Hand-over after the visit to a start-up that fits out assembly halls for crane builders.

They need a low driverless platform vehicle with a lifting cradle on its deck. Two of them take a crane boom off its stands, one under each end, and carry it to the next station. Their pilot customer wants the first pair at work in six months; after that they expect 40 vehicles a year. They aim at 120,000 euro a vehicle, and the first pairs can't pay for expensive tooling.

- Load: 3,000 kg a vehicle.
- Boom: at each end it has two flat, painted faces, 350 x 200 mm, 750 mm apart across the boom. On the stands they are 1,000 mm above the floor; either may sit 25 mm higher. Between them a keel 350 mm wide hangs 180 mm down. Lift both faces at least 75 mm clear, with at most 0.6 N/mm² on the paint. The boom must stay up if power fails.
- Driving: 25 m/min loaded, over door ramps of 2 degrees and ridges and hollows of 10 mm. The pair must take right-angled gangway corners and shift sideways into bays. The distance between the two will drift by up to 50 mm either way.
- Room: 2.0 m between the stands' legs, 3.2 m of parking length. The hall's crane must be able to lift the vehicle out: 2.8 t at most.
- Energy: 48 V, an eight-hour shift on one charge, full again in six hours.
- Hall: dry, with grinding dust. Magnetic guide tape and floor tags are already laid. People walk everywhere, so ISO 3691-4 applies.
- Service: one fitter works alone, so no deck cover may weigh over 25 kg.

---

**What stands on the floor**

The load is 3,000 kg, or 29.4 kN. I put the empty vehicle at 2.0 t; it may come out nearer 2.3 t, so I size the wheels for 5.3 t in all. On the ramp that asks 5,300 x 9.81 x sin 2° = 1.8 kN, plus about 1.0 kN of rolling drag at 2%: 2.8 kN.

Sideways travel rules out two fixed drive wheels steered by their speed difference. Four steered drives that also carry the load would work at 13 kN each, but they double the traction and steering gearmotors and their drivers. At 120,000 euro I choose two steered drives on the centre line, 1,700 mm apart, and four bought twin-wheel casters that carry the weight.

Each drive has a 250 x 100 polyurethane tyre and a 1.5 kW servo through 75:1. At 290 N m it pulls 290 / 0.125 = 2.3 kN, so the pair gives 4.6 kN against 2.8. At 3,000 rpm the wheel turns at 40 rpm, which is 31 m/min.

Grip has to come from springs. Four per drive, each 43 N/mm and drawn in by 40 mm, press with 6.9 kN. The ramp then needs a friction of 1.4 / 6.9 = 0.20; in a 10 mm hollow the springs still give 5.2 kN, and it rises to 0.27. Much more preload is no use: two drives at 10 kN would lift an empty vehicle of 19.6 kN off its casters.

If the floor leaves the frame on two diagonal casters, each takes (52.0 - 13.8) / 2 = 19.1 kN, too near its 20 kN rating on an estimated mass, and true only while the load is centred and the drives' springs press fully; ridges take it past.

Each wheel hangs in two cheeks under a turntable, on a crossed roller ring. Turning on the spot costs about 0.7 x 6.9 kN x 25 mm = 120 N m; the 400 W servo, through 100:1 and a 24-tooth pinion on a fixed gear of 96, gives more than the 300 that its driver allows. The range is ±95°, enough to crab. Above the ring a ribbed carrier slides ±15 mm on four hardened 60 mm posts in ball bushes.

**Under the boom**

The keel fills the middle, so one central lift is out; it couldn't level faces 25 mm apart either. I use two towers with a V-shaped notch between them, 410 mm wide at the top, and a lift in each. Hydraulic rams would need a pump and load-holding valves. Screw jacks hold by themselves: a Tr30x6 thread climbs at only 4°, and each motor has a brake. Each lift is rated at 20 kN, above the even share of 14.7 kN. At 10 mm/s that is 200 W of work, about 1 kW at 20% efficiency, hence a 1 kW servo. Load cells under the jacks share the load out, and the pads rock by ±5°.

Both drives at peak torque pull 2 x 580 / 0.125 = 9.3 kN on a held boom. The pads must hold that with a friction of 9.3 / 29.4 = 0.32, so they are a soft elastomer. Two 40 mm guide rods per lift take half of it: at full height 4.65 kN x 241 mm / 2, over a section modulus of 6,280 mm³, is 89 N/mm².

**Letting the pair breathe**

With rigid cradles, drift would skid the tyres or drag the boom over the pads. So each cradle swivels ±90° and slides ±100 mm. A slide above the swivel would always act along the boom, but its 65 mm of rails and plate would turn with the cradle and have to lie above the deck. The seat would rise from 960 to 1,025 mm and no longer pass under the boom. I put the slide under the deck and accept that one slide loses reach as the cradle turns. In a corner the two swivel angles add up to 90°, so the two slides together never have less than one slide's full reach.

Springs centre the slide: two at a time, drawn in by 25 mm at 33 N/mm, hold it to 1.6 kN. A damper calms the boom in a stop.

The swivel ring sees its worst case with the pads unevenly loaded, the cradle at 90° and full pull at full height: 10.1 kN m. With 33.9 kN of load and cradle, 2 x 10.1 / 0.297 + 9.3 + 0.44 x 33.9 = 92 kN, against a static rating of 281. That is a factor of 3, so I take the 210 x 380 x 40 ring.

A sprung 30 mm bolt keeps the empty cradle square. If the drives turn the vehicle under a held boom they make 2 x 4.64 x 0.85 = 7.9 kN m, or 37 kN on the bolt at 214 mm: 52 N/mm² of shear.

**Tube, plate and no moulds**

Forty vehicles a year don't pay for press tools or moulded skins. The frame is S355: two 100 x 200 x 6 tubes lengthwise, two across, with laser-cut plates between. Skins are 4 mm S235 with rolled corners. Shafts and posts are turned from C45, gears hobbed from 42CrMo4. A steel-rule die cuts the rubber rings. After welding and stress relief, the seats for slide rails and drive units are milled in one set-up.

The deck covers are 5 mm aluminium. The largest weighs 21 kg; in 3 mm steel it would be about 37 kg.

**Current and leads**

Over a shift I expect 900 W. The 48 V, 200 Ah drawer battery holds 9.6 kWh, so it lasts 10.7 hours; at 40 A it fills in five. Power runs along the right main beam, signals along both. The leads of the traction and steering motors drop in a loose loop through the ring's bore. The cradle's leads pass an energy chain, then a coil that winds with the swivel.

**Putting it together**

The painted frame gets its casters, electrics and battery first. The drive units, built on the bench, drop in through the deck and screw to their bearers. Slide, ring and hub follow, then cradle, jacks and boxes; the deck covers slide in under the locked cradle. Scanners, panels and doors come last. A wheel comes off with its cheeks without opening the steering ring. The battery rolls out to the left.

**Against the brief**

- Load, 3,000 kg: sized for, except in the casters; a proof load on the first vehicle must confirm it, above all at the welded throat between the towers, whose stress has to be worked out first.
- Boom: met on height and width. The pads pass 40 mm under the faces and rise to 1,110 mm, 85 mm clear of the higher one. The keel has 30 mm each side and, even with the boom on fully lowered pads, 48 mm under it.
- Pressure on the paint: missed. At 20 kN a pad needs at least 20,000 / 0.6 = 33,300 mm² of steel behind it. The shoe's back is 260 x 146 mm and gives 36,400 without the screw holes, or 0.55 N/mm² under an even load; at the 100 mm across its flanges it would be about 0.8. But one edge presses harder when a ramp tips the cradle against the boom, so the pad must rock along the boom too; the height for that has to be worked out, and so has the pressure at the pad's edge when the drives pull.
- Staying up without power: met. At a friction of 0.1 a thread holds up to 5.7°, and this one climbs at 4°; the brakes guard it against shaking.
- 25 m/min: met, 31. Ramp: met on pull; the grip, a friction of up to 0.27, is to be tested on the dusty floor. Ridges and hollows: missed. The suspension's ±15 mm covers them if they come one at a time, but the casters are the weak spot. Two that meet a square 10 mm ridge from a standstill need 2 x 9.6 x 43.6 / 90 = 9.3 kN, twice the rated pull, so such ridges must be ramped or crossed at speed. Sideways, at 3 m/min, speed hardly helps, so I ask the buyer: may square ridges be ramped? If not, pull and caster wheels have to be worked out anew. With ridges under two diagonal casters the springs press with only 5.2 kN a drive, and each of these casters takes (52.0 - 10.4) / 2 = 20.8 kN, past its rating. They must be a stronger type, chosen for an off-centre load too.
- Corners and sideways travel: met on steering, ±95°, and swivel, ±90°, but slowly. The scanners don't see along the flanks, so no flank may move sideways at over 3 m/min; a right-angled turn takes about 45 s. The gangway width that a corner needs isn't shown: the sweep of vehicles and boom has to be worked out for the buyer's narrowest one, then tested. The radio sits on the left deck box, at 880 + 62 = 942 mm still under the pads' 960; on the deck beside the cradle its corner would stand out by up to 58 mm in a turn and bar travel toward that side. Its reception on the box is to be tested.
- Drift: met. The pair stops when a slide passes 60 mm, and in a corner the two together still give at least 60.
- Width: met, 1,744 mm of 2,000 at any angle of the swivel. Length: met, 2,880 mm of 3,200.
- Mass: met on the estimate, 2.0 to 2.3 t against 2.8; to be weighed.
- Charge: met, five hours of six. Shift: met with a new battery, but one aged to 80% lasts only 8.5 hours, too close on a guess; the 900 W has to be worked out from the buyer's daily runs and tested.
- Tape: met, with the sensor 25 mm above the floor; it reads from 10 to 50. Tags: to be tested, as the reader sits 60 mm above them.
- Dust: to be tested. Bearings are sealed, but the windows in doors and sides are open, and so is the floor round the wheels. The electrics must sit in dust-tight cases; the heat in these has to be worked out.
- ISO 3691-4: missed. The front scanners look at about 218 mm and the rear ones at about 400, above a 200 mm test piece on the floor. I gave the rear's lower half to the electrical doors. All four scanners must come down far enough to see it through a slot across each end, and the rear's doors and electrics must move above that slot; at a speed that the contact edges can stop, the 25 m/min would be missed.
- Covers: met, 21 kg of 25.
- Price, six months and 40 vehicles a year: not costed or scheduled; a priced parts list and a build plan must come before release. Two drives, bought units and tool-free plate work serve both.

The display cut-outs are 93 x 57 mm: cut to the body's own 92 x 56, they would leave no room to push it in.

**Next**

1. Get the buyer's answer on the ridges; it also settles the casters.
2. Redraw casters, scanners, electrics and pad hinges: the model that follows still shows the old ones.
3. Release it only once all four are in, what is still to be worked out above is done, and the priced parts list and build plan are there.

design.py (build123d, millimetres) builds the pieces and their assembly, and ends with product, the parts list, where each made piece names the folder of its shop programs. Its other words: bodies: what moves as one, the first standing still; joins: how the copies of a body hold; joints: a tree, each at 0 in the pose drawn; stops: copies that meet at the end of a range; couples: gears, screws, belts and cables; followers: pushed along until they touch; rolls: how it runs on the floor; springs: their two ends; cables: drawn only; order: each copy with the way it comes from, and how far; show: about six seconds of the product at work; along: threaded on before the wire is fixed; bends: pressed aside as the other moves; carries: the load of its use; yearly: how many are made in a year; spec: the ratings, loads, sizes and flows of such a product; drives: what moves each axis; tools: tool points with their payload. Part 1 of 5:

FILE: design.py
"""Heavy-load tandem platform AGV, 3 t: x across, y along (the end with two windows is the rear, -y), z up from the floor."""

import math

from build123d import *


def grid(x, y):
    """Four points, mirrored about both axes."""
    return [(i * x, j * y) for j in (-1, 1) for i in (-1, 1)]


def polar(radius, angle):
    return (radius * math.cos(math.radians(angle)), radius * math.sin(math.radians(angle)))


def bolt_circle(diameter, count, start=0):
    return [polar(diameter / 2, start + 360 * k / count) for k in range(count)]


SIDES = ENDS = (-1, 1)  # left and right; rear and front
CLEARANCE = {3: 3.4, 4: 4.5, 5: 5.5, 6: 6.6, 8: 9, 10: 11, 12: 13.5, 16: 17.5, 20: 22}  # screw holes, ISO 273 medium
PITCH = {3: 0.5, 4: 0.7, 5: 0.8, 6: 1, 8: 1.25, 10: 1.5, 12: 1.75, 16: 2, 20: 2.5}
SUNK_HEAD = 2.24  # head of an ISO 10642 screw, in diameters
PRESS = 0.04  # interference of the stop posts
RUNNING, ROLLING_PLAY = 0.05, 0.03  # play of rods in plain bushes, and of posts in ball bushes
PIN_PLAY = 0.4  # posts and rods are set true with their slides on them, then tightened
SLIP = 0.02  # play of a keyed or screwed seat
PILOT_PLAY = 0.15  # at the roller rings
CLINCH = {5: (6.4, 8.7, 2), 6: (8.7, 11, 4)}  # self-clinching nuts in thin sheet: hole, body, height
LEAD_IN = 1  # chamfer on shafts, spigots and seats

# ---------------------------------------------------------------- body and skins
WIDTH, LENGTH, DECK_Z, CORNER_R = 1700, 2800, 500, 70
SKIN, SEAM = 4, 1
SKIRT_Z = 100  # the skins stand on the bottom plate
COVER_T = 5
PLATE = 10  # top plate, bulkheads and bay walls
TOP_Z = DECK_Z - COVER_T - PLATE  # under the top plate
INSIDE_X, INSIDE_Y = WIDTH / 2 - SKIN, LENGTH / 2 - SKIN
RIM_SET_IN, RIM_Z, RIM_END_Y = 25, 445, -1010
SIDE_SEAM_Y, FRONT_SEAM_Y = -320, 1260
DOOR_X, INFILL_X, DOOR_TOP_Z = 470, 630, 365
LEDGE_X = 700  # the scanner notches lie outside of it
REAR_SHELF_Z, REAR_LEDGE_Z = 338, 415
FRONT_SHELF_Z, FRONT_LEDGE_Z, FRONT_PANEL_Z = 156, 210, 260
REAR_WINDOW, REAR_WINDOW_AT = (335, 175), (243, 238)
SIDE_WINDOW, SIDE_WINDOW_Y, SIDE_WINDOW_Z = (240, 150), {-1: -810, 1: 905}, 265
WINDOW_R, COLLAR_T, COLLAR_DEPTH = 6, 3, 30
HATCH, HATCH_AT = (115, 130), (380, 325)  # the small side opening
SLOT_X, SLOT_H, SLOT_Z = (20, 400), 100, 378
SLOT_PANE = (860, 130, 3)
DOOR_LOCK, DOOR_SCREWS = (440, 255), [(20, 130), (20, 335)]
APRON_X, APRON_OPENING, APRON_OPENING_AT = 690, (380, 220), (230, 235)
PLUG_WELD, PLUG_WELDS = 14, [((DOOR_X + INFILL_X) / 2, z) for z in (150, 315)]  # the infills are welded from behind
BUTTON_Y, BUTTON_Z = 1130, 383
CUP_D, CUP_BORE, CUP_DEPTH, CUP_FLOOR = 78, 70, 40, 3
BUTTON_HOLE = 22.3  # IEC 60947-5-1
LAMP_BAR = (2 * LEDGE_X, 16, 49)
ROUND_LAMP_D, ROUND_LAMP_HOLE, ROUND_LAMP_AT = 62, 54, (740, 235)
SIDE_STRIP, SIDE_STRIP_AT = (680, 35, 3), (-685, 372)
FRONT_LAMP_X, FRONT_LAMP_H, FRONT_LAMP_Z, FRONT_LAMP_T = 665, 62, 366, 5
LEAD_HOLE = 12  # behind a lamp
STRIP_LEAD, BAR_LEAD, FRONT_LAMP_LEAD = (-420, SIDE_STRIP_AT[1]), (-560, 390), (720, FRONT_LAMP_Z)
SCANNER_AT, SCANNER_W, SCANNER_BASE_H, SCANNER_H = (795, 1318), 80, 28, 100
SCANNER_SCREWS, SCANNER_LEAD = [(0, -28), (0, 28)], 20
SCANNER_PLATE_T, SCANNER_PLATE_FROM, SCANNER_PLATE_IN, SCANNER_PLATE_NUTS = 2, (712, 1262), 6, [(-55, -35), (-55, 35)]
EDGE_Z, EDGE_OUT_X, EDGE_OUT_Y, EDGE_R, EDGE_JOINT_X = 55, 22, 40, 60, 830
EDGE_RAIL, EDGE_RAIL_T = 35, 4  # aluminium angle behind the contact edge
END_RAIL_L, SIDE_RAIL_L, RAIL_SCREW_IN = 1400, 2500, 20
END_RAIL_SCREWS, SIDE_RAIL_SCREWS = [-600, -200, 200, 600], [-1100, -660, -220, 220, 660, 1100]
CORNER_RAIL_FROM, CORNER_RAIL_H = (705, 1255), 34  # a rolled strip carries the edges round each corner
EDGE_LEAD_X, EDGE_LEAD_Y = 750, 1295  # where the leads leave the end and side edges
COVER_X, COVER_SEAM_Y, COVER_END_Y, COVER_R = 805, 360, 1330, 30
GRIP, GRIPS = (110, 22), [(s * 410, y) for s in SIDES for y in (510, 1040)]
END_COVER_SCREWS = [(s * x, y) for s in SIDES for x, y in ((775, 560), (775, 925), (775, 1290), (500, 1300))]  # clear of the locked cradle
MIDDLE_COVER_SCREWS = [(x, e * 320) for x in (675, 775) for e in ENDS]  # of the right half; they lie beside the locked cradle, and the halves draw out sideways under it

# ---------------------------------------------------------------- frame
FLOOR_T = 8
FLOOR_Z = SKIRT_Z - FLOOR_T
BEAM_W, BEAM_H, BEAM_WALL, BEAM_R, BEAM_X = 100, 200, 6, 12, 600
BEAM_Z = TOP_Z - BEAM_H
BEAM_VENT, BEAM_VENT_IN = 8, 50  # under each beam, near one end: it is welded shut and then stress-relieved
CROSS_Y = 350  # inner face of the cross beams
BAY_Y, BULKHEAD_Y = 310, 1190  # outer faces
DUCT_AT, LOW_DUCT_AT, DUCT_HOLE = (725, 305), (685, 255), 50
BULKHEAD_OPENING, BULKHEAD_OPENING_AT = (150, 90), (560, 190)
PANEL_SCREW_Z = (130, 240, 455)  # the side panels' screws, in the edges of bay walls and bulkhead
PANEL_SCREWS = [(y, z) for y in (PLATE / 2 - BAY_Y, BAY_Y - PLATE / 2, BULKHEAD_Y - PLATE / 2) for z in PANEL_SCREW_Z]
DECK_OPENING, DECK_OPENING_Y = (1080, 728), 805
SLIDE_OPENING, NOSE_OPENING, NOSE_OPENING_Y = (DECK_OPENING[0], 2 * CROSS_Y), (900, 115), 1258
DUCT_OPENING, DUCT_OPENINGS = (85, 560), [(s * 702, k * 780) for s in SIDES for k in (-1, 0, 1)]
OPENING_R = 20
WHEEL_OPENING, WHEEL_OPENING_Y, WHEEL_OPENING_R = (800, 730), 815, 60  # up to the bulkhead: the motor clears it with the steering at its stop
CASTER_OPENING, CORNER_OPENING, CORNER_OPENING_AT = 350, (110, 100), (780, SCANNER_AT[1])
FLOOR_WINDOW, FLOOR_WINDOWS = (330, 380), grid(610, 590)
BATTERY_WINDOW, BATTERY_WINDOWS = (360, 380), [(-205, 0), (205, 0)]
FLOOR_LEAD, FLOOR_LEADS = 30, grid(150, 1300)
RISER_HOLE, RISER_AT = 44, (200, 45)  # through the front ledge and soffit
LUG, LUG_T, LUG_HOLE, LUG_Y, LUG_Z = (90, 90), 15, 40, 700, 425
CASTER_AT, CASTER_PAD, CASTER_BOLTS = (BEAM_X, 1000), (240, 180, 20), grid(100, 70)
CASTER_Z = BEAM_Z - CASTER_PAD[2]
CASTER_D, CASTER_W, CASTER_TRACK, CASTER_TRAIL, CASTER_PLATE_T = 200, 50, 80, 50, 15
DRIVE_BEARER, DRIVE_BEARER_X = (30, 80), 375
BRIDGE_SEAT = (40, 3)  # width and depth of the cut; the four bearers are milled level after welding, so that the posts hang parallel
RAIL_BEARER, RAIL_X, RAIL_SEAT = 50, 240, (28.1, 3)  # square bar; both rail seats are milled in one set-up after welding
TRAY_X, TRAY_Y, TRAY_Z = (-40, 460), BAY_Y - PLATE, 275  # between the bay walls, over the battery; the energy chain lies on it
TRAY_NOTCH = (100, 160)  # with the battery out, the swivel lock is unscrewed from below and drops through it
OPERATOR_X, OPERATOR_Z, OPERATOR_PLATE, OPERATOR_PITCH = 780, 235, (160, 175), 50  # behind the right rear side window

# ---------------------------------------------------------------- drive unit; its motor lies toward +y, inboard
UNIT_Y = 850
WHEEL_D, WHEEL_W = 250, 100
AXLE_Z = WHEEL_D / 2
HUB_D, HUB_BORE = 200, 45
BEARING_BORE, BEARING_D, BEARING_W = 40, 80, 18  # 6208
JOURNAL, END_FLOAT = BEARING_BORE + 0.01, 0.3  # k5; the idle bearing floats in its seat
SPACER_D, SPACER_W = 52, 7
BEARING_X = WHEEL_W / 2 + SPACER_W
CHEEK_T, CHEEK_X, CHEEK_BORE = 25, 56, 72
CHEEK_SEAT = {s: BEARING_X + BEARING_W - CHEEK_X + END_FLOAT * (s < 0) for s in SIDES}
CHEEK_Y, CHEEK_DROP, CHEEK_FOOT, CHEEK_LOW = 185, 20, 60, 66
CHEEK_SCREWS, CHEEK_DOWELS = [-165, 165], [-135, 135]  # the screws lie clear of ring gear, carrier and bridge: wheel and cheeks come off by themselves
CHEEK_DOWEL = (10, 40)  # ISO 2338 m6, pressed into the cheek
DOWEL_HOLE, DOWEL_SLOT = CHEEK_DOWEL[0] + SLIP, (12, CHEEK_DOWEL[0] + RUNNING)  # in the turntable a hole locates each cheek and a slot along it clocks it
CHEEK_CLAMPS = [(-95, 85), (95, 85)]  # holes that hold a plate on the mill
TABLE_CLAMPS = grid(105, 160)  # likewise
REDUCER_X, REDUCER_T, REDUCER_H, REDUCER_Y = CHEEK_X + CHEEK_T, 80, 140, (-75, 280)  # flat helical gearbox; its hollow shaft sits on the axle
REDUCER_BOSS, REDUCER_PILOT_H, REDUCER_BOLTS = (90, 10), 4, bolt_circle(130, 4, 45)
SHAFT_SHORT = 0.5  # a shaft ends so far inside the hub that its end washer clamps
HUB_KEY, GEARBOX_KEY = (14, 9, 90, 5.5), (12, 8, 100, 5)  # DIN 6885 A and B: width, height, length, depth in the shaft; 97 N/mm2 at peak torque
KEY_PLAY = 0.3
HOLLOW_D, HOLLOW_L, HOLLOW_X = 60, GEARBOX_KEY[2] + KEY_PLAY, BEARING_X + BEARING_W + SPACER_W  # spacer and end washer shut the key in
GEARBOX_KEY_X = HOLLOW_X + HOLLOW_L / 2
END_WASHER_D, END_WASHER_T, END_TAP = 56, 6, 28
MOTOR_Y, MOTOR_W, MOTOR_L, BRAKE_L, ENCODER_L = 210, 130, 145, 45, 25
MOTOR_PLUG, ENCODER_PLUG = (7, 215, 222), (-22, 215, 222)  # mouths of the angled plugs, which look toward the wheel
SPEED_PLUG = (REDUCER_X - MOTOR_L - BRAKE_L - ENCODER_L / 2, MOTOR_Y, AXLE_Z + 48)  # the encoder's second output, for the safety controller
GUARD, GUARD_SCREWS = (108, 256, 2), grid(45, 118)  # a sheet under the turntable keeps the cables off the tyre
THICK = 20  # turntable, carrier, bridge, spring lugs and tower caps
TABLE_Z, TABLE_X, TABLE_Y, TABLE_CUT, TABLE_HOLE = 256, 135, (-245, 280), 45, 190
MOTOR_WAY, STEER_WAY = (38, 175), (30, 112)  # notches in the turntable, through which the cables leave under the ring: width and reach
RING_BORE, RING_D, RING_H, RING_TRACK, RING_ROLLER = 115, 240, 28, 178, 8  # crossed roller ring
RING_OUTER_CIRCLE, RING_SINK, RING_RECESS = 217, 8.6, 2
RING_INNER_BOLTS, RING_OUTER_BOLTS = bolt_circle(139, 12), bolt_circle(RING_OUTER_CIRCLE, 12)
RING_Z = TABLE_Z + THICK - RING_RECESS
TABLE_RING_TURN = 15  # the notches pass between the ring's screws
RING_SEAT, SPIGOT_D = RING_D + PILOT_PLAY, RING_BORE - PILOT_PLAY
RING_BOSS, SPIGOT_H, CABLE_BORE = 165, 4, 90
MODULE, GEAR_TEETH, PINION_TEETH, BACKLASH = 3, 96, 24, 0.12
GEAR_BOSS_H, GEAR_W = 3, 23
GEAR_H = 2 * GEAR_BOSS_H + GEAR_W - 1
PINION_Y = -MODULE * (GEAR_TEETH + PINION_TEETH) / 2
PINION_Z, PINION_HUB_D, PINION_HUB_H, PINION_W, PINION_BORE, PINION_KEY = 286, 56, 17, 25, 32, (10, 8, 40, 5)  # at peak torque 42 N/mm2 of bending in the shaft, 104 on the key
PINION_SCREW_Z = 8
STEER_W, STEER_L, STEER_FLANGE_T, STEER_BOLTS = 100, 100, 12, bolt_circle(120, 4, 45)
STEER_PILOT, STEER_NECK = 90, 28  # the reducer's neck carries its tapered roller bearings up through the turntable: 6.3 kN allowed at the mesh, 4.4 at peak torque
STEER_SHAFT_L = PINION_Z + PINION_HUB_H + PINION_W - TABLE_Z
STEER_MOTOR_W, STEER_MOTOR_L, STEER_PLUG, ANGLE_PLUG = 60, 110, (-52, 0, -120), (-72, 0, -173)  # the second plug is the encoder's output for the safety controller
STOP_D, STOP_H, STOP_SHANK, STOP_SHANK_L = 24, 46, 20, 18
STOP_R, STEER_RANGE, STOP_ANGLE, LIMIT_ANGLE = 245, 95, 105, 99  # a switch trips just past the range, and the posts meet at 99 degrees
CARRIER_STOPS = [polar(STOP_R, 90 + s * STOP_ANGLE) for s in SIDES]
LIMIT_SWITCHES, LIMIT_L, LIMIT_OUT = [polar(STOP_R, 90 + s * LIMIT_ANGLE) for s in SIDES], 45, 7  # the turntable's post passes 1 under their faces
CARRIER_Z = RING_Z + RING_H + GEAR_H
CARRIER, CARRIER_R, CARRIER_NOTCH = (708, 564), 20, (470, 147)
RIB_T, RIB_H = 15, 40  # flat bars, fillet-welded on edge to the carrier, keep its ball bushes parallel under the springs
CROSS_RIB_L, CROSS_RIB_Y, SIDE_RIB_L = 580, 117, 340
POSTS, POST_D, POST_HEAD_D, POST_BLEND, POST_HOLE = grid(300, 228), 60, 72, 1.5, 64
POST_BOLT, POST_TAP, POST_RECESS = 20, 36, 3  # the seat stays shut to 1,300 N m
# A long ball bush of 60 bears 490 N m and 20 kN at rest.
BALL_BUSH_D, BALL_BUSH_L, BALL_BUSH_PILOT, BALL_FLANGE_W, BALL_FLANGE_T = 90, 209, 10, 106, 18  # with a square flange; the four drag under 100 N at peak torque
BALL_BUSH_SCREWS, BALL_BUSH_SINK, BALL_BUSH_SEAT = bolt_circle(112, 4, 45), 11, BALL_BUSH_PILOT + 0.5
SUSPENSION, REBOUND_D, REBOUND_T, REBOUND_BORE = 15, 80, 10, POST_D - 0.5  # the rubber ring grips its post
SPRING_WIRE, SPRING_D, SPRING_COILS, SPRING_FREE, SPRING_L = 10, 94, 4, 145, 105  # the four press with 6.9 kN
SPRING_Z = CARRIER_Z + THICK
BRIDGE_Z = SPRING_Z + SPRING_L
POST_END_Z = CARRIER_Z + BALL_BUSH_PILOT - BALL_BUSH_L - SUSPENSION - REBOUND_T
POST_SHOULDER = SPRING_Z + SUSPENSION - POST_END_Z
POST_L = BRIDGE_Z + POST_RECESS - POST_END_Z
BRIDGE, BRIDGE_OPENING, BRIDGE_BOLT_Y = (800, 550), (450, 440), (-225, -75, 75, 225)
BRIDGE_BOLTS = [(s * DRIVE_BEARER_X, y) for s in SIDES for y in BRIDGE_BOLT_Y]
BRIDGE_CLAMPS = grid(300, 130)  # holes that hold it while its seats are milled

# ---------------------------------------------------------------- slide and swivel under the deck
# The two vehicles' slides lie in series along the load. In a right-angle bend their swivel angles add up to 90 degrees, so together they give 100 or more.
SLIDE, SWIVEL, SWIVEL_OVERRUN = 100, 90, 6  # the safety controller stops the drives 2 degrees into the overrun
SWIVEL_END = SWIVEL + SWIVEL_OVERRUN
RAIL_Z, RAIL_L, RAIL_W, RAIL_H, RAIL_WAIST, RAIL_SINK = 364, 580, 28, 26, 20.5, 12  # size 30 profile rail, ISO 12090
RAIL_SCREWS = [80 * k for k in range(-3, 4)]
BLOCK_H, BLOCK_W, BLOCK_L, BLOCK_FLANGE, BLOCK_SCREWS = 42, 90, 97, 16, grid(36, 26)
BLOCKS = grid(RAIL_X, 130)
BEARER_Z, BLOCK_LANE = RAIL_Z + RAIL_SEAT[1], (92, 2)  # the blocks lie in two lanes that are milled into the carriage plate
CARRIAGE, CARRIAGE_T, CARRIAGE_ROUND, CARRIAGE_TAP_DEPTH = (640, 380), 25, 390, 15  # its ends swell round the ring's seat
CARRIAGE_Z = RAIL_Z + BLOCK_H - BLOCK_LANE[1]
CARRIAGE_TOP_Z = CARRIAGE_Z + CARRIAGE_T
CARRIAGE_SCREWS = [(x + u, y + v) for x, y in BLOCKS for u, v in BLOCK_SCREWS]
CARRIAGE_CLAMPS = [(115, e * 170) for e in ENDS]  # with the damper's holes they hold the plate on the mill
# The swivel ring, a bolted crossed roller bearing, carries the cradle, its load and their tilting moment on sixteen M12 in each ring.
SWIVEL_BORE, SWIVEL_RING_D, SWIVEL_RING_H, SWIVEL_TRACK, SWIVEL_RIDGE, SWIVEL_CHAMFER = 210, 380, 40, 297.3, 11, 2
SWIVEL_INNER_CIRCLE, SWIVEL_OUTER_CIRCLE, SWIVEL_HOLES, SWIVEL_HOLE, SWIVEL_SINK = 240, 350, 16, 14, (20, 13)
SWIVEL_SEAT, SWIVEL_RELIEF = (SWIVEL_RING_D + PILOT_PLAY, 4), (320, 5)  # size and depth in the carriage plate, which touches the outer ring only
SWIVEL_RING_Z = CARRIAGE_TOP_Z - SWIVEL_SEAT[1]
HUB_Z, SWIVEL_HUB_D, SWIVEL_HUB_BORE, SWIVEL_SPIGOT_D = SWIVEL_RING_Z + SWIVEL_RING_H, 276, 190, SWIVEL_BORE - PILOT_PLAY
HUB_BOLTS, SWIVEL_BOLTS = bolt_circle(SWIVEL_INNER_CIRCLE, SWIVEL_HOLES), bolt_circle(SWIVEL_OUTER_CIRCLE, SWIVEL_HOLES)
HUB_DOWELS, HUB_DOWEL, HUB_DOWEL_DEPTH = bolt_circle(SWIVEL_INNER_CIRCLE, 4, 180 / SWIVEL_HOLES), (12, 30), 18
# Dowels, stop arm, stop blocks and lock bear the 7.9 kN m with which both drives at peak torque turn the vehicle under a held load.
STOP_ARM_ARC, STOP_ARM_T, STOP_ARM_R, STOP_ARM_Z, STOP_DISC_D = 124, 20, 240, 2, 412  # a disc round the hub, on which the lock's bolt rides, with one wide arm toward +x
STOP_ARM_BLEND = 3
STOP_BLOCK, STOP_BLOCK_R = (40, 60, 50), 230  # width, height and length; a fillet weld of 8 all round
STOP_BUFFER_Z, STOP_BUFFER_SEAT = 41, (24, 8)  # a rubber buffer stands 4 out of each block
LOCK_R, LOCK_ANGLE, LOCK_D, LOCK_HOLE, LOCK_STROKE = 214, -41, 30, 30.5, 16  # a sprung bolt in the stop arm holds the empty cradle square; its solenoid draws it for tandem driving
LOCK_AT = polar(LOCK_R, LOCK_ANGLE)
LOCK_GUIDE = (70, 45, 35)  # it holds the bolt to 3 under the arm; a fillet weld of 8 on the three sides away from the ring
RELEASE_HOLE, RELEASE_WAY = 12, 16  # hand release: with the plug out of the cradle's base, a rod of 8 passes the deck and pushes the bolt down, and the cradle turns by hand
LOCK_FLANGE, LOCK_BODY, LOCK_SCREWS = (62, 96, 8), (60, 85), [(0, -40), (0, 40)]
POLE_RING_D, POLE_RING_H, POLE_RING_Z, POLE_RING_ARC = STOP_DISC_D + 4, 10, 11, 210  # a coded strip on the disc's rim
READER, READER_R, READER_ANGLE, READER_SCREWS, READER_LEAD = (44, 26, 58), 228, 180, [(-14, 0), (14, 0)], (-202, 0)
BUFFER_D, BUFFER_L, BUFFER_STUD, BUFFER_X = (25, 21), 15, 18, 170
BRACKET_Y = CARRIAGE[1] / 2 + SLIDE + BUFFER_L
BRACKET_L, BRACKET_T, BRACKET_H, BRACKET_FOOT, BRACKET_SCREW = 835, 8, 80, 40, 24  # angle 80 x 40 x 8, EN 10056
SLIDE_SENSOR_X, SLIDE_SENSOR_Z = 30, BEARER_Z + 20  # it looks at the chain arm
ROD_X, ROD_Z, ROD_D, ROD_END_D, ROD_COLLAR_D, ROD_TAP = 373, CARRIAGE_TOP_Z - THICK / 2, 45, 24, 55, 38
SPRING_LUG_R, SPRING_LUG_ARM, SPRING_LUG_T, SPRING_LUG_SCREWS = 45, 130, 15, (255, 277)
LUG_NOTCH = (30, THICK + 0.6)  # in the carriage plate; it takes the springs' force off the screws
SEAT_T, SEAT_SPIGOT, SEAT_BORE = 6, (64, 14), ROD_D + 0.2  # each spring presses a seat onto the rod's collar, and the lug lifts it off
CENTRE_WIRE, CENTRE_D, CENTRE_COILS, CENTRE_FREE = 11, 88, 10, 308  # the slide stays centred to 1.6 kN, then gives 65 N/mm; the end screws draw the springs shut
CENTRE_L = BRACKET_Y - THICK / 2 - 2 * SEAT_T
DAMPER_X, DAMPER_L, DAMPER_D, DAMPER_ROD, DAMPER_END = -160, 330, 38, 16, (60, 30, 40)  # 15 kN s/m: the rated load swings 46 in the hardest stop, and rests within 1.5 s
DAMPER_Z, DAMPER_SCREWS, DAMPER_TAP = CARRIAGE_Z - DAMPER_END[2] / 2, grid(20, (DAMPER_L - DAMPER_END[1]) / 2), 16
CHAIN_D, CHAIN_R, CHAIN_Y, CHAIN_RUN = 32, 125, 70, 52  # energy chain on its side: size, bend, where both ends lie, and each straight run
COIL_R, COIL_PITCH, COIL_TURNS = 52, 24, 2  # from its moving end the cradle's leads rise in a heat-set coil, which winds and unwinds with the swivel
COIL_TAPER = [(0, 3), (0, 7), (1, 14), (3, 27), (8, 46), (17, 72), (29, 104), (40, 140)]  # then in to the hub's bore: how far in and up, at each eighth of a turn
CHAIN_Z = TRAY_Z + SKIN + CHAIN_D / 2
CHAIN_ARM, CHAIN_ARM_T, CHAIN_ARM_SCREWS = (90, 75, 120), 3, [(-30, 62), (30, 62)]
DECK_SLOT = 290

# ---------------------------------------------------------------- cradle; the right tower is drawn, the left is it turned round
SWIVEL_Z, BASE_T = DECK_Z + 8, 15
BASE_Z = SWIVEL_Z + BASE_T
TOWER_Z = BASE_Z + BASE_T
HUB_H = SWIVEL_Z - HUB_Z
BASE_X, BASE_Y, BASE_HOLE = 543, 360, 166
BASE_BOLTS = grid(190, 160) + grid(190, 300) + grid(495, 160) + grid(495, 300)
BASE_DOWELS, BASE_DOWEL = [(-90, -230), (90, 230)], (16, 30)
SWIVEL_WAIST_Y = 335
SWIVEL_WINDOW, SWIVEL_WINDOWS = (240, 160), grid(342, 215)  # they lighten the swivel plate under the cradle's base, beside the towers
V_T, V_Y, V_TOP_Z = 12, 100, 850
NOTCH_X, NOTCH_Z, THROAT_X, THROAT_Z, THROAT_FLOOR_Z = 205, 750, 30, 645, 552
V_SLOPE = (NOTCH_Z - THROAT_Z) / (NOTCH_X - THROAT_X)
TIE = (240, 60)  # behind each throat; it carries the towers' bending across it
LINER_END_Z = 600  # cables pass under it
GUSSET_X, GUSSET_Y, GUSSET_TOE, GUSSET_TIP = 415, 350, 45, 15
GUSSET_HOLE, GUSSET_HOLES = 16, [(100, 47), (100, 122)]
TOWER_WALL_T, TOWER_LEAD, TOWER_LEADS = 8, 40, [(-50, 590), (50, 590)]
LIFT, LIFT_X = 150, 375
WORM_X, WORM_Z, WORM_D, JACK_FACE_Y = -55, 40, 30, 86  # screw jack
CELL_T, CELL_GAP = 20, 2  # a load cell under each jack; the lifts level the load by them, and stop at 20 kN a pad
CELL_WEB, CELL_END = 18, 26  # its two ends are screwed to the base; the jack is screwed to its middle only, which hangs clear of the base on two gauged webs
JACK_Z = TOWER_Z + CELL_T
JACK_FOOT, JACK_FOOT_T, JACK_SCREWS = (-115, 85, 110), 15, [(x, s * 40) for x in (-100, 70) for s in SIDES]
CELL_SCREWS, CELL_TAP = [(x + e * (CELL_WEB + CELL_END / 2), s * 30) for e, x in zip(ENDS, JACK_FOOT) for s in SIDES], 14
JACK_SCREW_D, JACK_LEAD, JACK_RATIO, RAM_D, RAM_Z, RAM_NUT = 30, 6, 30, 50, 80, (56, 30)
LIMIT_TRIP, OVERTRAVEL = 5, 10  # past each end of the lift: where the leading edge of the ram's nut trips a limit switch, and where the jack ends
JACK_BOSS_R, JACK_SWITCH_R, JACK_SWITCH_TURN = 48, 29.5, 45
LIFT_MOTOR_W, LIFT_MOTOR_L, LIFT_PILOT, LIFT_BOLTS = 80, 245, 70, bolt_circle(90, 4, 45)
LIFT_SHAFT, LIFT_KEY, LIFT_PLUG = (19, 35), (6, 6, 25, 3.5), (0, 58, -110)
MOTOR_HOLE, MOTOR_LEAD, MOTOR_LEAD_Z = 90, 30, 680
SHIELD_X, SHIELD_Y, SHIELD_TOP_Z = 370, 345, 800
SHIELD_TOP_W, SHIELD_FOOT_W, SHIELD_KNEE_Z, SHIELD_ANKLE_Z = 145, 70, 735, 570
SHIELD_FLANGE, SHIELD_SCREWS = 35, [(SHIELD_X + 21, 150), (SHIELD_X + 21, 290)]
CAP_SCREWS = [(x, s * (V_Y - V_T / 2)) for x in (230, LIFT_X, 520) for s in SIDES]
CAP_HOLE, GUIDES = 60, [(-105, 0), (105, 0)]
GUIDE_D, GUIDE_L, GUIDE_BUSH = 40, 314, (44, 40)  # each rod runs in two dry bushes, ISO 3547, at the ends of a sleeve
SLEEVE_D, SLEEVE_FLANGE_D, SLEEVE_FLANGE_T, SLEEVE_L, SLEEVE_PILOT, SLEEVE_SCREWS = 56, 84, 12, 120, THICK - 1, bolt_circle(70, 4, 45)
FINGER_GAP = 25  # under the lowered lift plate, ISO 13854
LIFT_PLATE_Z, LIFT_PLATE, LIFT_RECESS, LIFT_SINK = V_TOP_Z + THICK + FINGER_GAP, (260, 80, 30), 3, (20, 13)
ROCKER_PIN, ROCKER_Z, ROCKER_DEPTH, ROCKER_HOLE, ROCKER_WASHER = (16, 55), 17, 24, 16.1, (30, 16.25, 1.5)  # each pad rocks on two pins over its ram
ROCKER_PRESS = 0.015  # m6 in a reamed hole; the pad's pocket also shuts the pins in
PULL_THREAD = (8, 16)  # in each pin's outer end, ISO 8735: with the pad unscrewed the pins are drawn and the shoe lifts off
SHOE = (260, 100, 50, 8)  # a channel: length, width, height and wall
SHOE_BACK = 146  # its back is wider than the channel: at 20 kN the pad presses with 0.55 N/mm2
LEVELLER, LEVELLER_STUD, LEVELLERS = (20, 12), 12, [(-55, 0), (55, 0)]  # rubber buffers keep the empty pad level
ROCK = 5  # the lifts differ by 40 at most, which tilts the load 3 degrees, and they come down the last 20 in step
PAD, PAD_R, PAD_TOP_Z, PAD_BORE, PAD_POCKET, PAD_POCKET_R = (290, 170, 60), 10, 960, 22, (SHOE[0] + 12, SHOE_BACK + 0.4, 45), 6
PAD_Z = PAD_TOP_Z - PAD[2]
PAD_SCREWS, PAD_SINK = grid(75, 28), (12, 9)  # the pocket takes the side loads; the screws only keep the pad on its shoe
BOX_X, BOX_Y, BOX_TOP_Z, BOX_T, BOX_R, BOX_SEAM_Z = 810, 260, 880, 3, 15, 820
BOX_OPENING, BOX_DOOR, BOX_DOOR_Z, BOX_DOOR_SCREWS = (380, 260), (430, 300, 2), 690, grid(203, 120)
HANDLE_L, HANDLE_Y, HANDLE_Z, HANDLE_OUT = 112, 170, -20, 22
BOX_SCREWS, BOX_LEAD = [(y, z) for y in (-60, 60) for z in (665, 800)], (200, 845)
GLAND_HOLE = 12.2  # M12 cable gland
DISPLAY, DISPLAY_BODY, DISPLAY_HOLE, DISPLAY_X, DISPLAY_Z = (100, 64), (92, 56), (93, 57), 105, 803
RADIO_AT, RADIO_R = ((BOX_X - BASE_X) / 2, 150), 15  # on top of the left box, where it swings within the flanks
RADIO_FOOT, RADIO_SCREWS = (50, 197), [(65, -90), (65, 90)]  # a strap under its inner end
RADIO_LAMP_D, RADIO_LAMPS, RADIO_SOCKET = 10, [(-45, 42), (35, 42)], (45, 20)  # on its inner end

# ---------------------------------------------------------------- electrics
EAR, FOOT, SOCKET_D, SOCKET_H = 16, 3, 18, 14  # foot plate and sockets of the bought units
UNITS = {  # length, width, height, and where its sockets lie along the length
    "Traction driver": (200, 130, 70, (-80, -50, -10, 80)),
    "Steering driver": (170, 110, 55, (-70, -35, -10, 25, 47, 70)),
    "Lift driver": (200, 100, 55, tuple(range(-84, 85, 24))),
    "Vehicle controller": (170, 110, 60, (-60, -20, 20, 60)),
    "Network switch": (60, 100, 45, (-15, 15)),
    "Safety controller": (120, 110, 80, (-40, 0, 40)),
    "Front input block": (260, 60, 35, tuple(range(-110, 111, 22))),
    "Sounder": (80, 80, 60, (0,)),
    "Main fuse": (110, 45, 45, (-40, 40)),
    "Fuse block": (180, 40, 45, tuple(range(-75, 76, 30))),
    "Contactor": (110, 70, 75, (-40, 15, 42, -15)),
    "Charge contactor": (110, 55, 60, tuple(range(-44, 45, 22))),
    "Precharge resistor": (50, 30, 16, (-15, 15)),
    "Distribution block": (210, 60, 45, tuple(range(-90, 91, 20))),
    "Converter": (160, 95, 45, (-55, 30, 55)),
    "Tag reader": (110, 80, 32, ()),
    "Slide sensor": (44, 28, 16, ()),
    "Radio": (230, 165, 62, ()),
}
SENSOR_PORTS, SENSOR_PORT_Y = {"Safety controller": range(-44, 45, 22), "Vehicle controller": (-60,)}, 36  # a second row of sockets, for screened leads
DRIVER_Z, TRACTION_DRIVER_X, STEERING_DRIVER_X = 190, 140, -130
LIFT_DRIVER_AT = (0, 735)
PANEL, PANEL_T, PANEL_FIXINGS = (360, 206), 6, grid(168, 91)
CONTROLLER_AT, SWITCH_AT, SAFETY_AT, BOARD_AT = (-55, 28), (105, 28), (-80, 28), (85, 32)
STRIP_L, STRIP_H, STRIP_Y, STRIP_SCREWS = 260, 46, -62, [(-143, 0), (143, 0)]  # terminals on a 35 mm rail, IEC 60715
BOARD, BOARD_T, BOARD_HOLES, STANDOFF_H, STANDOFF_STUD = (110, 80), 1.6, grid(50, 35), 10, 4
BOARD_PLUGS, BOARD_PLUG_Y, BOARD_PLUG_H = (-36, -5, 28), -28, 7
POWER_PANEL, POWER_PANEL_X, POWER_FIXINGS = (250, 570), 695, [(x, e * 270) for e in ENDS for x in (-25, 105)]
POWER_UNITS = [("Main fuse", -235), ("Fuse block", -185), ("Contactor", -120), ("Contactor", -40), ("Precharge resistor", 15), ("Distribution block", 65),
               ("Converter", 150), ("Charge contactor", 230)]
TRACK, TRACK_X, TRACK_Y, TRACK_LIP, TRACK_ROLLER = (36, 30), (-780, 500), 242, (2, 3, 15), (24, 24, 80)  # the battery rolls out to the left; lip: gap, wall, height; rollers: size, width, pitch
TRACK_RETURN, TRACK_LIFT = 8, 0.5  # each lip turns in, into a groove along the pack, and holds it down with this play
TRACK_SCREWS = [(x, 0) for x in (-600, -200, 200, 600)]
BATTERY, BATTERY_Z = (1000, 520, 140), SKIRT_Z + TRACK[1]
BATTERY_FLANGE, BATTERY_STOP, BATTERY_SCREWS = (4, 300, 27), 25, [(y, SKIRT_Z + 13) for y in (-120, 120)]  # two level screws hold it against a bar
BATTERY_HANDLE = (200, 50, 20)
BATTERY_SOCKET, BATTERY_SOCKET_AT, BATTERY_SOCKET_SCREWS = (80, 60, 40), (-180, 215), [(0, -38), (0, 38)]  # on its outer end; the plug goes in by hand once the pack is screwed fast
PLUG_NOSE, PLUG_KEY, PLUG_PLAY, PLUG_LEAD_IN = (66, 32, 30), 8, 0.6, 3  # two bevelled corners key it
PLUG_L, PLUG_POLES, PLUG_SCREWS, FLOOR_TAP = 70, [(-17, 0), (17, 0)], [(0, -25), (0, 25)], 12
ISOLATOR_X, ISOLATOR, ISOLATOR_SCREWS, ISOLATOR_LEAD = 800, (56, 80, 110), [(0, -52), (0, 52)], 40
INPUT_BLOCK_AT, SOUNDER_AT = (-100, 70), (330, 70)  # on the soffit
TAPE_SENSOR_Y, TAG_READER_AT = 1300, (-300, -1300)
TAPE_HEAD, TAPE_GAP, TAPE_SCREW_X, TAPE_TAP = (170, 50, 32), 25, 70, 10  # each tape sensor stands on edge, 25 over the floor; it clears the foot of a 3 degree ramp
TAPE_BRACKET, TAPE_BRACKET_SCREW, TAPE_ADJUST = (40, 60), 27, 5  # an aluminium angle, whose slots set that gap from 20 to 30
TAPE_BRACKET_Y, TAPE_Z = TAPE_SENSOR_Y - TAPE_HEAD[2] / 2, TAPE_GAP + TAPE_HEAD[1] / 2


def ears(unit, x=0, y=0):
    """The two screw holes of a bought electrical unit that stands at x, y."""
    return [(x + s * (UNITS[unit][0] + EAR) / 2, y) for s in SIDES]


def moved(points, x, y):
    return [(x + u, y + v) for u, v in points]


def mirrored(points):
    return [(s * x, y) for s in SIDES for x, y in points]


# Holes that the drawing and the drill jigs share.
DECK_TAPS = mirrored(MIDDLE_COVER_SCREWS) + [(x, e * y) for e in ENDS for x, y in END_COVER_SCREWS]
RAIL_TAPS = [(x, e * (LENGTH / 2 - RAIL_SCREW_IN)) for e in ENDS for x in END_RAIL_SCREWS] + [(s * (WIDTH / 2 - RAIL_SCREW_IN), y) for s in SIDES for y in SIDE_RAIL_SCREWS]
TAPE_SCREWS, TAPE_BRACKET_HOLES = mirrored([(TAPE_SCREW_X, 0)]), mirrored([(TAPE_SCREW_X, -TAPE_BRACKET_SCREW)])
SENSOR_TAPS = [(x, e * (TAPE_BRACKET_Y + y)) for e in ENDS for x, y in TAPE_BRACKET_HOLES] + ears("Tag reader", *TAG_READER_AT)
POWER_SCREWS = moved(POWER_FIXINGS, POWER_PANEL_X, 0)
TRACKS = [(sum(TRACK_X) / 2, e * TRACK_Y) for e in ENDS]
BAY_SCREWS = [p for at in TRACKS for p in moved(TRACK_SCREWS, *at)]
DRIVER_TAPS = ears("Traction driver", TRACTION_DRIVER_X, DRIVER_Z) + ears("Steering driver", STEERING_DRIVER_X, DRIVER_Z)
ISOLATOR_TAPS = mirrored(moved(ISOLATOR_SCREWS, ISOLATOR_X, HATCH_AT[1]))
PANEL_TAPS = mirrored(moved(PANEL_FIXINGS, *APRON_OPENING_AT))
SHELF_SCANNERS = mirrored([(SCANNER_AT[0], SCANNER_AT[1] - BULKHEAD_Y)])
SHELF_SCREWS = mirrored(moved(SCANNER_SCREWS + SCANNER_PLATE_NUTS, *SHELF_SCANNERS[1]))
SOFFIT_NUTS = ears("Front input block", *INPUT_BLOCK_AT) + ears("Sounder", *SOUNDER_AT)
STRIP_TAPS = moved(STRIP_SCREWS, 0, STRIP_Y)
CONTROL_TAPS = ears("Vehicle controller", *CONTROLLER_AT) + ears("Network switch", *SWITCH_AT) + STRIP_TAPS
SAFETY_TAPS = ears("Safety controller", *SAFETY_AT) + STRIP_TAPS
STANDOFF_TAPS = moved(BOARD_HOLES, *BOARD_AT)
POWER_TAPS = [p for unit, y in POWER_UNITS for p in ears(unit, 0, y)]
TABLE_SCREWS = [(s * (CHEEK_X + CHEEK_T / 2), y) for s in SIDES for y in CHEEK_SCREWS]
TABLE_DOWELS = [(s * (CHEEK_X + CHEEK_T / 2), y) for s in SIDES for y in CHEEK_DOWELS]
TABLE_DOWEL_HOLES, TABLE_DOWEL_SLOTS = [p for p in TABLE_DOWELS if p[1] < 0], [p for p in TABLE_DOWELS if p[1] > 0]
TABLE_STEER_SCREWS = moved(STEER_BOLTS, 0, PINION_Y)
TABLE_RING_TAPS = bolt_circle(RING_OUTER_CIRCLE, 12, TABLE_RING_TURN)
CARRIER_BUSH_TAPS = [p for at in POSTS for p in moved(BALL_BUSH_SCREWS, *at)]
CAP_SLEEVE_SCREWS = [p for at in GUIDES for p in moved(SLEEVE_SCREWS, *at)]
CARRIAGE_TAPS, DAMPER_HOLES = moved(LOCK_SCREWS, *LOCK_AT) + moved(CHAIN_ARM_SCREWS, COIL_R, CHAIN_Y), moved(DAMPER_SCREWS, DAMPER_X, 0)
LUG_TAPS = [(s * x, 0) for s in SIDES for x in SPRING_LUG_SCREWS]
READER_TAPS = moved([polar(x, READER_ANGLE - 90) for x, _ in READER_SCREWS], *polar(READER_R, READER_ANGLE))
CELL_TAPS = [(s * x, s * y) for s in SIDES for x, y in moved(CELL_SCREWS, LIFT_X, 0)]
SHIELD_TAPS = [(s * x, s * y) for s in SIDES for x, y in SHIELD_SCREWS]
HANDLE_SCREWS = [(s * HANDLE_Y, HANDLE_Z + e * HANDLE_L / 2) for s in SIDES for e in ENDS]
LIFT_SCREWS = [(0, 0), *GUIDES]
RADIO_TAPS = [(RADIO_AT[0] - x, RADIO_AT[1] - y) for x, y in RADIO_SCREWS]  # in a box's top; the radio's inner end looks toward the tower


# ================================================================ features that many pieces share
ON = (Align.CENTER, Align.CENTER, Align.MIN)
UNDER = (Align.CENTER, Align.CENTER, Align.MAX)
CUT = Mode.SUBTRACT


def underside(z=0):
    return Plane((0, 0, z), x_dir=(1, 0, 0), z_dir=(0, 0, -1))


def holes(diameter, points, plane=Plane.XY, depth=LENGTH):
    """Holes square to a plane, through all or to a depth. Tapped holes are drawn at the thread's major diameter."""
    with Locations(*[plane.location * Pos(*p) for p in points]):
        Hole(diameter / 2, depth)


def sunk_holes(size, points, plane):
    with Locations(*[plane.location * Pos(*p) for p in points]):
        CounterSinkHole(CLEARANCE[size] / 2, SUNK_HEAD * size / 2, counter_sink_angle=90)


def seats(diameter, depth, points, plane):
    """Flat-bottomed round seats in a face, each with a lead-in."""
    with Locations(*[plane.location * Pos(*p) for p in points]):
        Cylinder(diameter / 2, depth, align=UNDER, mode=CUT)
        Cone(diameter / 2, (diameter + LEAD_IN) / 2, LEAD_IN / 2, align=UNDER, mode=CUT)


def block(x, y, z, mode=Mode.ADD):
    """A box between two values on each axis."""
    with Locations((sum(x) / 2, sum(y) / 2, sum(z) / 2)):
        Box(abs(x[1] - x[0]), abs(y[1] - y[0]), abs(z[1] - z[0]), mode=mode)


def barrel(diameter, z0, z1, at=(0, 0), mode=Mode.ADD):
    with Locations((*at, (z0 + z1) / 2)):
        Cylinder(diameter / 2, abs(z1 - z0), mode=mode)


def windows(size, radius, points):
    """Rounded openings in the sketch at hand."""
    with Locations(*points):
        RectangleRounded(*size, radius, mode=CUT)


def rounds(diameter, points):
    with Locations(*points):
        Circle(diameter / 2, mode=CUT)


def outline(points):
    with BuildSketch() as shape:
        with BuildLine():
            Polyline(*points, close=True)
        make_face()
    return shape.sketch

def folded(points, thickness):
    """Section of a sheet along its middle line, bent at an inside radius of one thickness."""
    with BuildSketch() as section:
        with BuildLine():
            FilletPolyline(*points, radius=1.5 * thickness)
        trace(line_width=thickness)
    return section.sketch


def body_plan(grow=0, rear=LENGTH / 2):
    """The body's outline from above, grown or shrunk all round."""
    with BuildSketch() as plan:
        with Locations((0, (LENGTH / 2 - rear) / 2)):
            RectangleRounded(WIDTH + 2 * grow, LENGTH / 2 + rear + 2 * grow, CORNER_R + grow)
    return plan.sketch


def lathe_section(profile):
    """Half section about z, from (diameter, z) corners."""
    return Plane.XZ * outline([(d / 2, z) for d, z in profile])


def stepped(*steps):
    """Corners of a turned outside or bore from (diameter, from z, to z) steps; a negative diameter is a bore. Corners that lead in are chamfered."""
    corners = []
    for k, (d, z0, z1) in enumerate(steps):
        lead = min(LEAD_IN, (z1 - z0) / 4)
        starts, ends = (j < 0 or j == len(steps) or steps[j][0] < d - 3 * lead for j in (k - 1, k + 1))
        corners += [(d - 2 * lead, z0), (d, z0 + lead)] if starts else [(d, z0)]
        corners += [(d, z1 - lead), (d - 2 * lead, z1)] if ends else [(d, z1)]
    return [(abs(d), z) for d, z in corners]


def turned(outside, bore=None):
    """Half section of a turned piece."""
    return lathe_section(outside + (bore or [(0, outside[0][1]), (0, outside[-1][1])])[::-1])


def key_top(shaft, key):
    """How far a key stands from the shaft's axis."""
    return shaft / 2 - key[3] + key[1]


def make_key(shaft, key, z):
    """A round-ended key in its place on a shaft along z, toward +x."""
    with BuildPart() as bar:
        with BuildSketch(Plane.YZ.offset(shaft / 2 - key[3])):
            with Locations((0, z)):
                SlotOverall(key[2], key[0], rotation=90)
        extrude(amount=key[1])
    return bar.part


def make_square_key(shaft, key, z):
    """The same with square ends."""
    with BuildPart() as bar:
        block((shaft / 2 - key[3], key_top(shaft, key)), (-key[0] / 2, key[0] / 2), (z - key[2] / 2, z + key[2] / 2))
    return bar.part


def keyway(shaft, key, z):
    """The slot in a hub."""
    block((0, key_top(shaft, key) + KEY_PLAY), (-key[0] / 2, key[0] / 2), z, CUT)


def tooth_ring(teeth):
    """Involute gear outline of 20 degrees pressure angle, with a tooth on +x."""
    pitch = MODULE * teeth / 2
    base, root, tip = pitch * math.cos(math.radians(20)), pitch - 1.25 * MODULE, pitch + MODULE

    def half(r):
        roll = [math.tan(a) - a for a in (math.radians(20), math.acos(min(base / r, 1)))]
        return math.degrees((math.pi * MODULE / 2 - BACKLASH) / 2 / pitch + roll[0] - roll[1])

    start = max(base, root)
    radii = [start + (tip - start) * f for f in (0, 0.1, 0.3, 0.6, 1)]
    step = 360 / teeth
    with BuildLine() as one_pitch:
        for s in SIDES:
            Spline(*[polar(r, s * half(r)) for r in radii])
            if root < start:
                Line(polar(root, s * half(start)), polar(start, s * half(start)))
        ThreePointArc(polar(tip, -half(tip)), polar(tip, 0), polar(tip, half(tip)))
        ThreePointArc(polar(root, half(start)), polar(root, step / 2), polar(root, step - half(start)))
    return Face(Wire([edge.rotate(Axis.Z, k * step) for k in range(teeth) for edge in one_pitch.edges()]))


# ================================================================ frame
def make_bottom_plate():
    with BuildPart() as plate:
        with BuildSketch():
            add(body_plan())
            windows(WHEEL_OPENING, WHEEL_OPENING_R, [(0, e * WHEEL_OPENING_Y) for e in ENDS])
            windows(FLOOR_WINDOW, OPENING_R, FLOOR_WINDOWS)
            windows(BATTERY_WINDOW, OPENING_R, BATTERY_WINDOWS)
            rounds(CASTER_OPENING, grid(*CASTER_AT))
            windows(CORNER_OPENING, OPENING_R, grid(*CORNER_OPENING_AT))
            rounds(FLOOR_LEAD, FLOOR_LEADS)
        extrude(amount=FLOOR_T)
        holes(CLEARANCE[6], BAY_SCREWS)
        holes(6, RAIL_TAPS + POWER_SCREWS)
        holes(5, SENSOR_TAPS)
    return plate.part


def make_top_plate():
    with BuildPart() as plate:
        with BuildSketch():
            add(body_plan(rear=LENGTH / 2 - RIM_SET_IN))
            windows(DECK_OPENING, OPENING_R, [(0, e * DECK_OPENING_Y) for e in ENDS])
            windows(SLIDE_OPENING, OPENING_R / 2, [(0, 0)])
            windows(NOSE_OPENING, OPENING_R, [(0, e * NOSE_OPENING_Y) for e in ENDS])
            windows(DUCT_OPENING, OPENING_R, DUCT_OPENINGS)
        extrude(amount=PLATE)
        holes(6, DECK_TAPS)
    return plate.part


MAIN_BEAM_L, CROSS_BEAM_L = 2 * (BULKHEAD_Y - PLATE), 2 * BEAM_X - BEAM_W
DRIVE_BEARER_Y = (CROSS_Y + BEAM_W - UNIT_Y, BULKHEAD_Y - PLATE - UNIT_Y)


def beam(length):
    with BuildPart() as tube:
        with BuildSketch(Plane.YZ):
            RectangleRounded(BEAM_W, BEAM_H, BEAM_R)
            RectangleRounded(BEAM_W - 2 * BEAM_WALL, BEAM_H - 2 * BEAM_WALL, BEAM_R - BEAM_WALL, mode=CUT)
        extrude(amount=length / 2, both=True)
        holes(BEAM_VENT, [(length / 2 - BEAM_VENT_IN, 0)], underside(-BEAM_H / 2), BEAM_WALL)
    return tube.part


def make_main_beam():
    return beam(MAIN_BEAM_L)


def make_cross_beam():
    return beam(CROSS_BEAM_L)


def edge_plane(side):
    """The upright edge of a bulkhead or bay wall, where the side panel's screws go in."""
    return Plane((side * INSIDE_X, 0, 0), x_dir=(0, side, 0), z_dir=(side, 0, 0))


EDGE_TAPS, EDGE_TAP_DEPTH = [(0, z) for z in PANEL_SCREW_Z], 15


def make_bulkhead():
    with BuildPart() as wall:
        with BuildSketch(Plane.XZ):
            add(outline([(-INSIDE_X, SKIRT_Z), (INSIDE_X, SKIRT_Z), (INSIDE_X, TOP_Z), (-INSIDE_X, TOP_Z)]))
            rounds(DUCT_HOLE, mirrored([DUCT_AT]))
            windows(BULKHEAD_OPENING, OPENING_R, mirrored([BULKHEAD_OPENING_AT]))
        extrude(amount=PLATE / 2, both=True)
        holes(6, PANEL_TAPS, Plane.XZ)
        for side in SIDES:
            holes(5, EDGE_TAPS, edge_plane(side), EDGE_TAP_DEPTH)
    return wall.part


def make_bay_wall():
    half = [(INSIDE_X, SKIRT_Z), (INSIDE_X, TOP_Z), (BEAM_X + BEAM_W / 2, TOP_Z), (BEAM_X + BEAM_W / 2, BEAM_Z)]
    with BuildPart() as wall:
        with BuildSketch(Plane.XZ):
            add(outline(half + [(-x, z) for x, z in half[::-1]]))
            rounds(DUCT_HOLE, mirrored([DUCT_AT]) + [LOW_DUCT_AT])
            rounds(ISOLATOR_LEAD, mirrored([(ISOLATOR_X, HATCH_AT[1])]))
        extrude(amount=PLATE / 2, both=True)
        holes(5, DRIVER_TAPS + ISOLATOR_TAPS, Plane.XZ)
        for side in SIDES:
            holes(5, EDGE_TAPS, edge_plane(side), EDGE_TAP_DEPTH)
    return wall.part


def make_caster_pad():
    with BuildPart() as pad:
        with BuildSketch():
            RectangleRounded(*CASTER_PAD[:2], 10)
        extrude(amount=CASTER_PAD[2])
        holes(16, CASTER_BOLTS)
    return pad.part


def make_drive_bearer():
    with BuildPart() as bar:
        block((-DRIVE_BEARER[0] / 2, DRIVE_BEARER[0] / 2), DRIVE_BEARER_Y, (-DRIVE_BEARER[1], 0))
        with BuildSketch():
            SlotCenterToCenter(BRIDGE[1], BRIDGE_SEAT[0], rotation=90)
        extrude(amount=-BRIDGE_SEAT[1], mode=CUT)
        holes(12, [(0, y) for y in BRIDGE_BOLT_Y], Plane.XY.offset(-BRIDGE_SEAT[1]), END_TAP)
    return bar.part


BEARER_BRACKET_TAPS, BEARER_TAP_DEPTH = [(0, e * (BRACKET_Y + BRACKET_SCREW)) for e in ENDS], 22


def make_rail_bearer():
    with BuildPart() as bar:
        Box(RAIL_BEARER, 2 * CROSS_Y, RAIL_BEARER, align=UNDER)
        with BuildSketch():
            SlotCenterToCenter(RAIL_L, RAIL_SEAT[0], rotation=90)
        extrude(amount=-RAIL_SEAT[1], mode=CUT)
        holes(8, [(0, y) for y in RAIL_SCREWS], depth=BEARER_TAP_DEPTH)
        holes(10, BEARER_BRACKET_TAPS, depth=BEARER_TAP_DEPTH)
    return bar.part


def make_cable_tray():
    with BuildPart() as tray:
        with BuildSketch():
            with Locations((sum(TRAY_X) / 2, 0)):
                RectangleRounded(TRAY_X[1] - TRAY_X[0], 2 * TRAY_Y, WINDOW_R)
            windows(TRAY_NOTCH, OPENING_R, [LOCK_AT])
        extrude(amount=SKIN)
    return tray.part


def make_tape_bracket():
    """An angle under the bottom plate (z = 0); the sensor lies against its upright (y = 0)."""
    (long, high), t = TAPE_BRACKET, SKIN
    with BuildPart() as bracket:
        extrude(Plane.YZ * folded([(-long, -t / 2), (-t / 2, -t / 2), (-t / 2, -high)], t), TAPE_HEAD[0] / 2, both=True)
        with BuildSketch(Plane.XZ):
            with Locations(*moved(TAPE_SCREWS, 0, TAPE_Z - FLOOR_Z)):
                SlotCenterToCenter(2 * TAPE_ADJUST, CLEARANCE[5], rotation=90)
        extrude(amount=t, mode=CUT)
        holes(CLEARANCE[5], TAPE_BRACKET_HOLES)
    return bracket.part


BATTERY_STOP_TAPS = [(y, z - SKIRT_Z) for y, z in BATTERY_SCREWS]


def make_battery_stop():
    with BuildPart() as bar:
        block((0, BATTERY_STOP), (-BATTERY_FLANGE[1] / 2, BATTERY_FLANGE[1] / 2), (0, BATTERY_STOP))
        holes(8, BATTERY_STOP_TAPS, Plane.YZ)
    return bar.part


CONTROLS = {"Key switch": -OPERATOR_PITCH, "Reset button": 0, "Pendant socket": OPERATOR_PITCH}


def make_operator_plate():
    with BuildPart() as plate:
        with BuildSketch() as shape:
            with Locations((0, SKIRT_Z - OPERATOR_Z)):
                Rectangle(*OPERATOR_PLATE, align=(Align.CENTER, Align.MIN))
            fillet(shape.vertices().group_by(Axis.Y)[-1], WINDOW_R)
            rounds(BUTTON_HOLE, [(x, 0) for x in CONTROLS.values()])
        extrude(amount=-SKIN)
    return plate.part


def make_lifting_lug():
    with BuildPart() as lug:
        with BuildSketch(Plane.XZ) as shape:
            Rectangle(*LUG, align=(Align.MAX, Align.CENTER))
            fillet(shape.vertices().group_by(Axis.X)[0], LUG_HOLE)
            rounds(LUG_HOLE, [(-LUG[0] / 2, 0)])
        extrude(amount=LUG_T / 2, both=True)
    return lug.part


# ================================================================ skins, at their heights above the floor
def skin_wrap(x, y, z, rear=LENGTH / 2):
    """The part of the body's wall that lies within these limits."""
    with BuildPart() as wrap:
        with BuildSketch(Plane.XY.offset(z[0])):
            add(body_plan(rear=rear))
            add(body_plan(-SKIN, rear), mode=CUT)
        extrude(amount=z[1] - z[0])
        block(x, y, z, Mode.INTERSECT)
    return wrap.part


def rear_quarter(side):
    with BuildPart() as sheet:
        add(skin_wrap((side * (INFILL_X + SEAM / 2), side * WIDTH), (-LENGTH, SIDE_SEAM_Y - SEAM), (SKIRT_Z, TOP_Z)))
        block((side * LEDGE_X, side * WIDTH), (-LENGTH, -BULKHEAD_Y), (REAR_SHELF_Z, TOP_Z), CUT)  # scanner notch
        block((0, side * LEDGE_X), (-LENGTH, -BULKHEAD_Y), (DOOR_TOP_Z, TOP_Z), CUT)  # for the lamp bar
        block((0, side * WIDTH), (-LENGTH, RIM_END_Y), (RIM_Z, TOP_Z), CUT)  # for the rim band
        with BuildSketch(Plane.YZ):
            with Locations((SIDE_WINDOW_Y[-1], SIDE_WINDOW_Z)):
                RectangleRounded(*SIDE_WINDOW, WINDOW_R)
        extrude(amount=side * WIDTH, mode=CUT)
        holes(CUP_BORE, [(-BUTTON_Y, BUTTON_Z)], Plane.YZ)
        holes(LEAD_HOLE, [STRIP_LEAD], Plane.YZ)
        holes(ROUND_LAMP_HOLE, [(side * ROUND_LAMP_AT[0], ROUND_LAMP_AT[1])], Plane.XZ)
    return sheet.part


def make_left_quarter():
    return rear_quarter(-1)


def make_right_quarter():
    return rear_quarter(1)


def make_rim_band():
    return skin_wrap((-WIDTH, WIDTH), (-LENGTH, RIM_END_Y), (RIM_Z, TOP_Z), LENGTH / 2 - RIM_SET_IN)


def side_face(side):
    """The outer face of a side panel, whose inner face is x = 0."""
    return Plane((side * SKIN, 0, 0), x_dir=(0, side, 0), z_dir=(side, 0, 0))


def side_panel(side):
    y0, y1, z0, z1 = SIDE_SEAM_Y + SEAM, FRONT_SEAM_Y - SEAM, SKIRT_Z + SEAM, TOP_Z - SEAM
    with BuildPart() as panel:
        with BuildSketch(Plane.YZ):
            add(outline([(y0, z0), (y1, z0), (y1, z1), (y0, z1)]))
            windows(SIDE_WINDOW, WINDOW_R, [(SIDE_WINDOW_Y[1], SIDE_WINDOW_Z)])
            windows(HATCH, WINDOW_R, [HATCH_AT])
            rounds(CUP_BORE, [(BUTTON_Y, BUTTON_Z)])
        extrude(amount=side * SKIN)
        sunk_holes(5, [(side * y, z) for y, z in PANEL_SCREWS], side_face(side))  # painted flush heads
    return panel.part


def make_left_panel():
    return side_panel(-1)


def make_right_panel():
    return side_panel(1)


def make_rear_apron():
    top = REAR_LEDGE_Z - SKIN
    with BuildPart() as apron:
        with BuildSketch(Plane.XZ):
            add(outline([(-APRON_X, SKIRT_Z), (APRON_X, SKIRT_Z), (APRON_X, top), (-APRON_X, top)]))
            windows(APRON_OPENING, WINDOW_R, mirrored([APRON_OPENING_AT]))
            rounds(LEAD_HOLE, [BAR_LEAD])
            rounds(PLUG_WELD, mirrored(PLUG_WELDS))
        extrude(amount=-SKIN)
        holes(CLINCH[6][0], mirrored([DOOR_LOCK]), Plane.XZ)
        holes(CLINCH[5][0], mirrored(DOOR_SCREWS), Plane.XZ)
    return apron.part


def make_rear_infill():
    with BuildPart() as infill:
        with BuildSketch(Plane.XZ):
            Rectangle(INFILL_X - DOOR_X - SEAM, DOOR_TOP_Z - SKIRT_Z, align=(Align.CENTER, Align.MIN))
        extrude(amount=SKIN)
    return infill.part
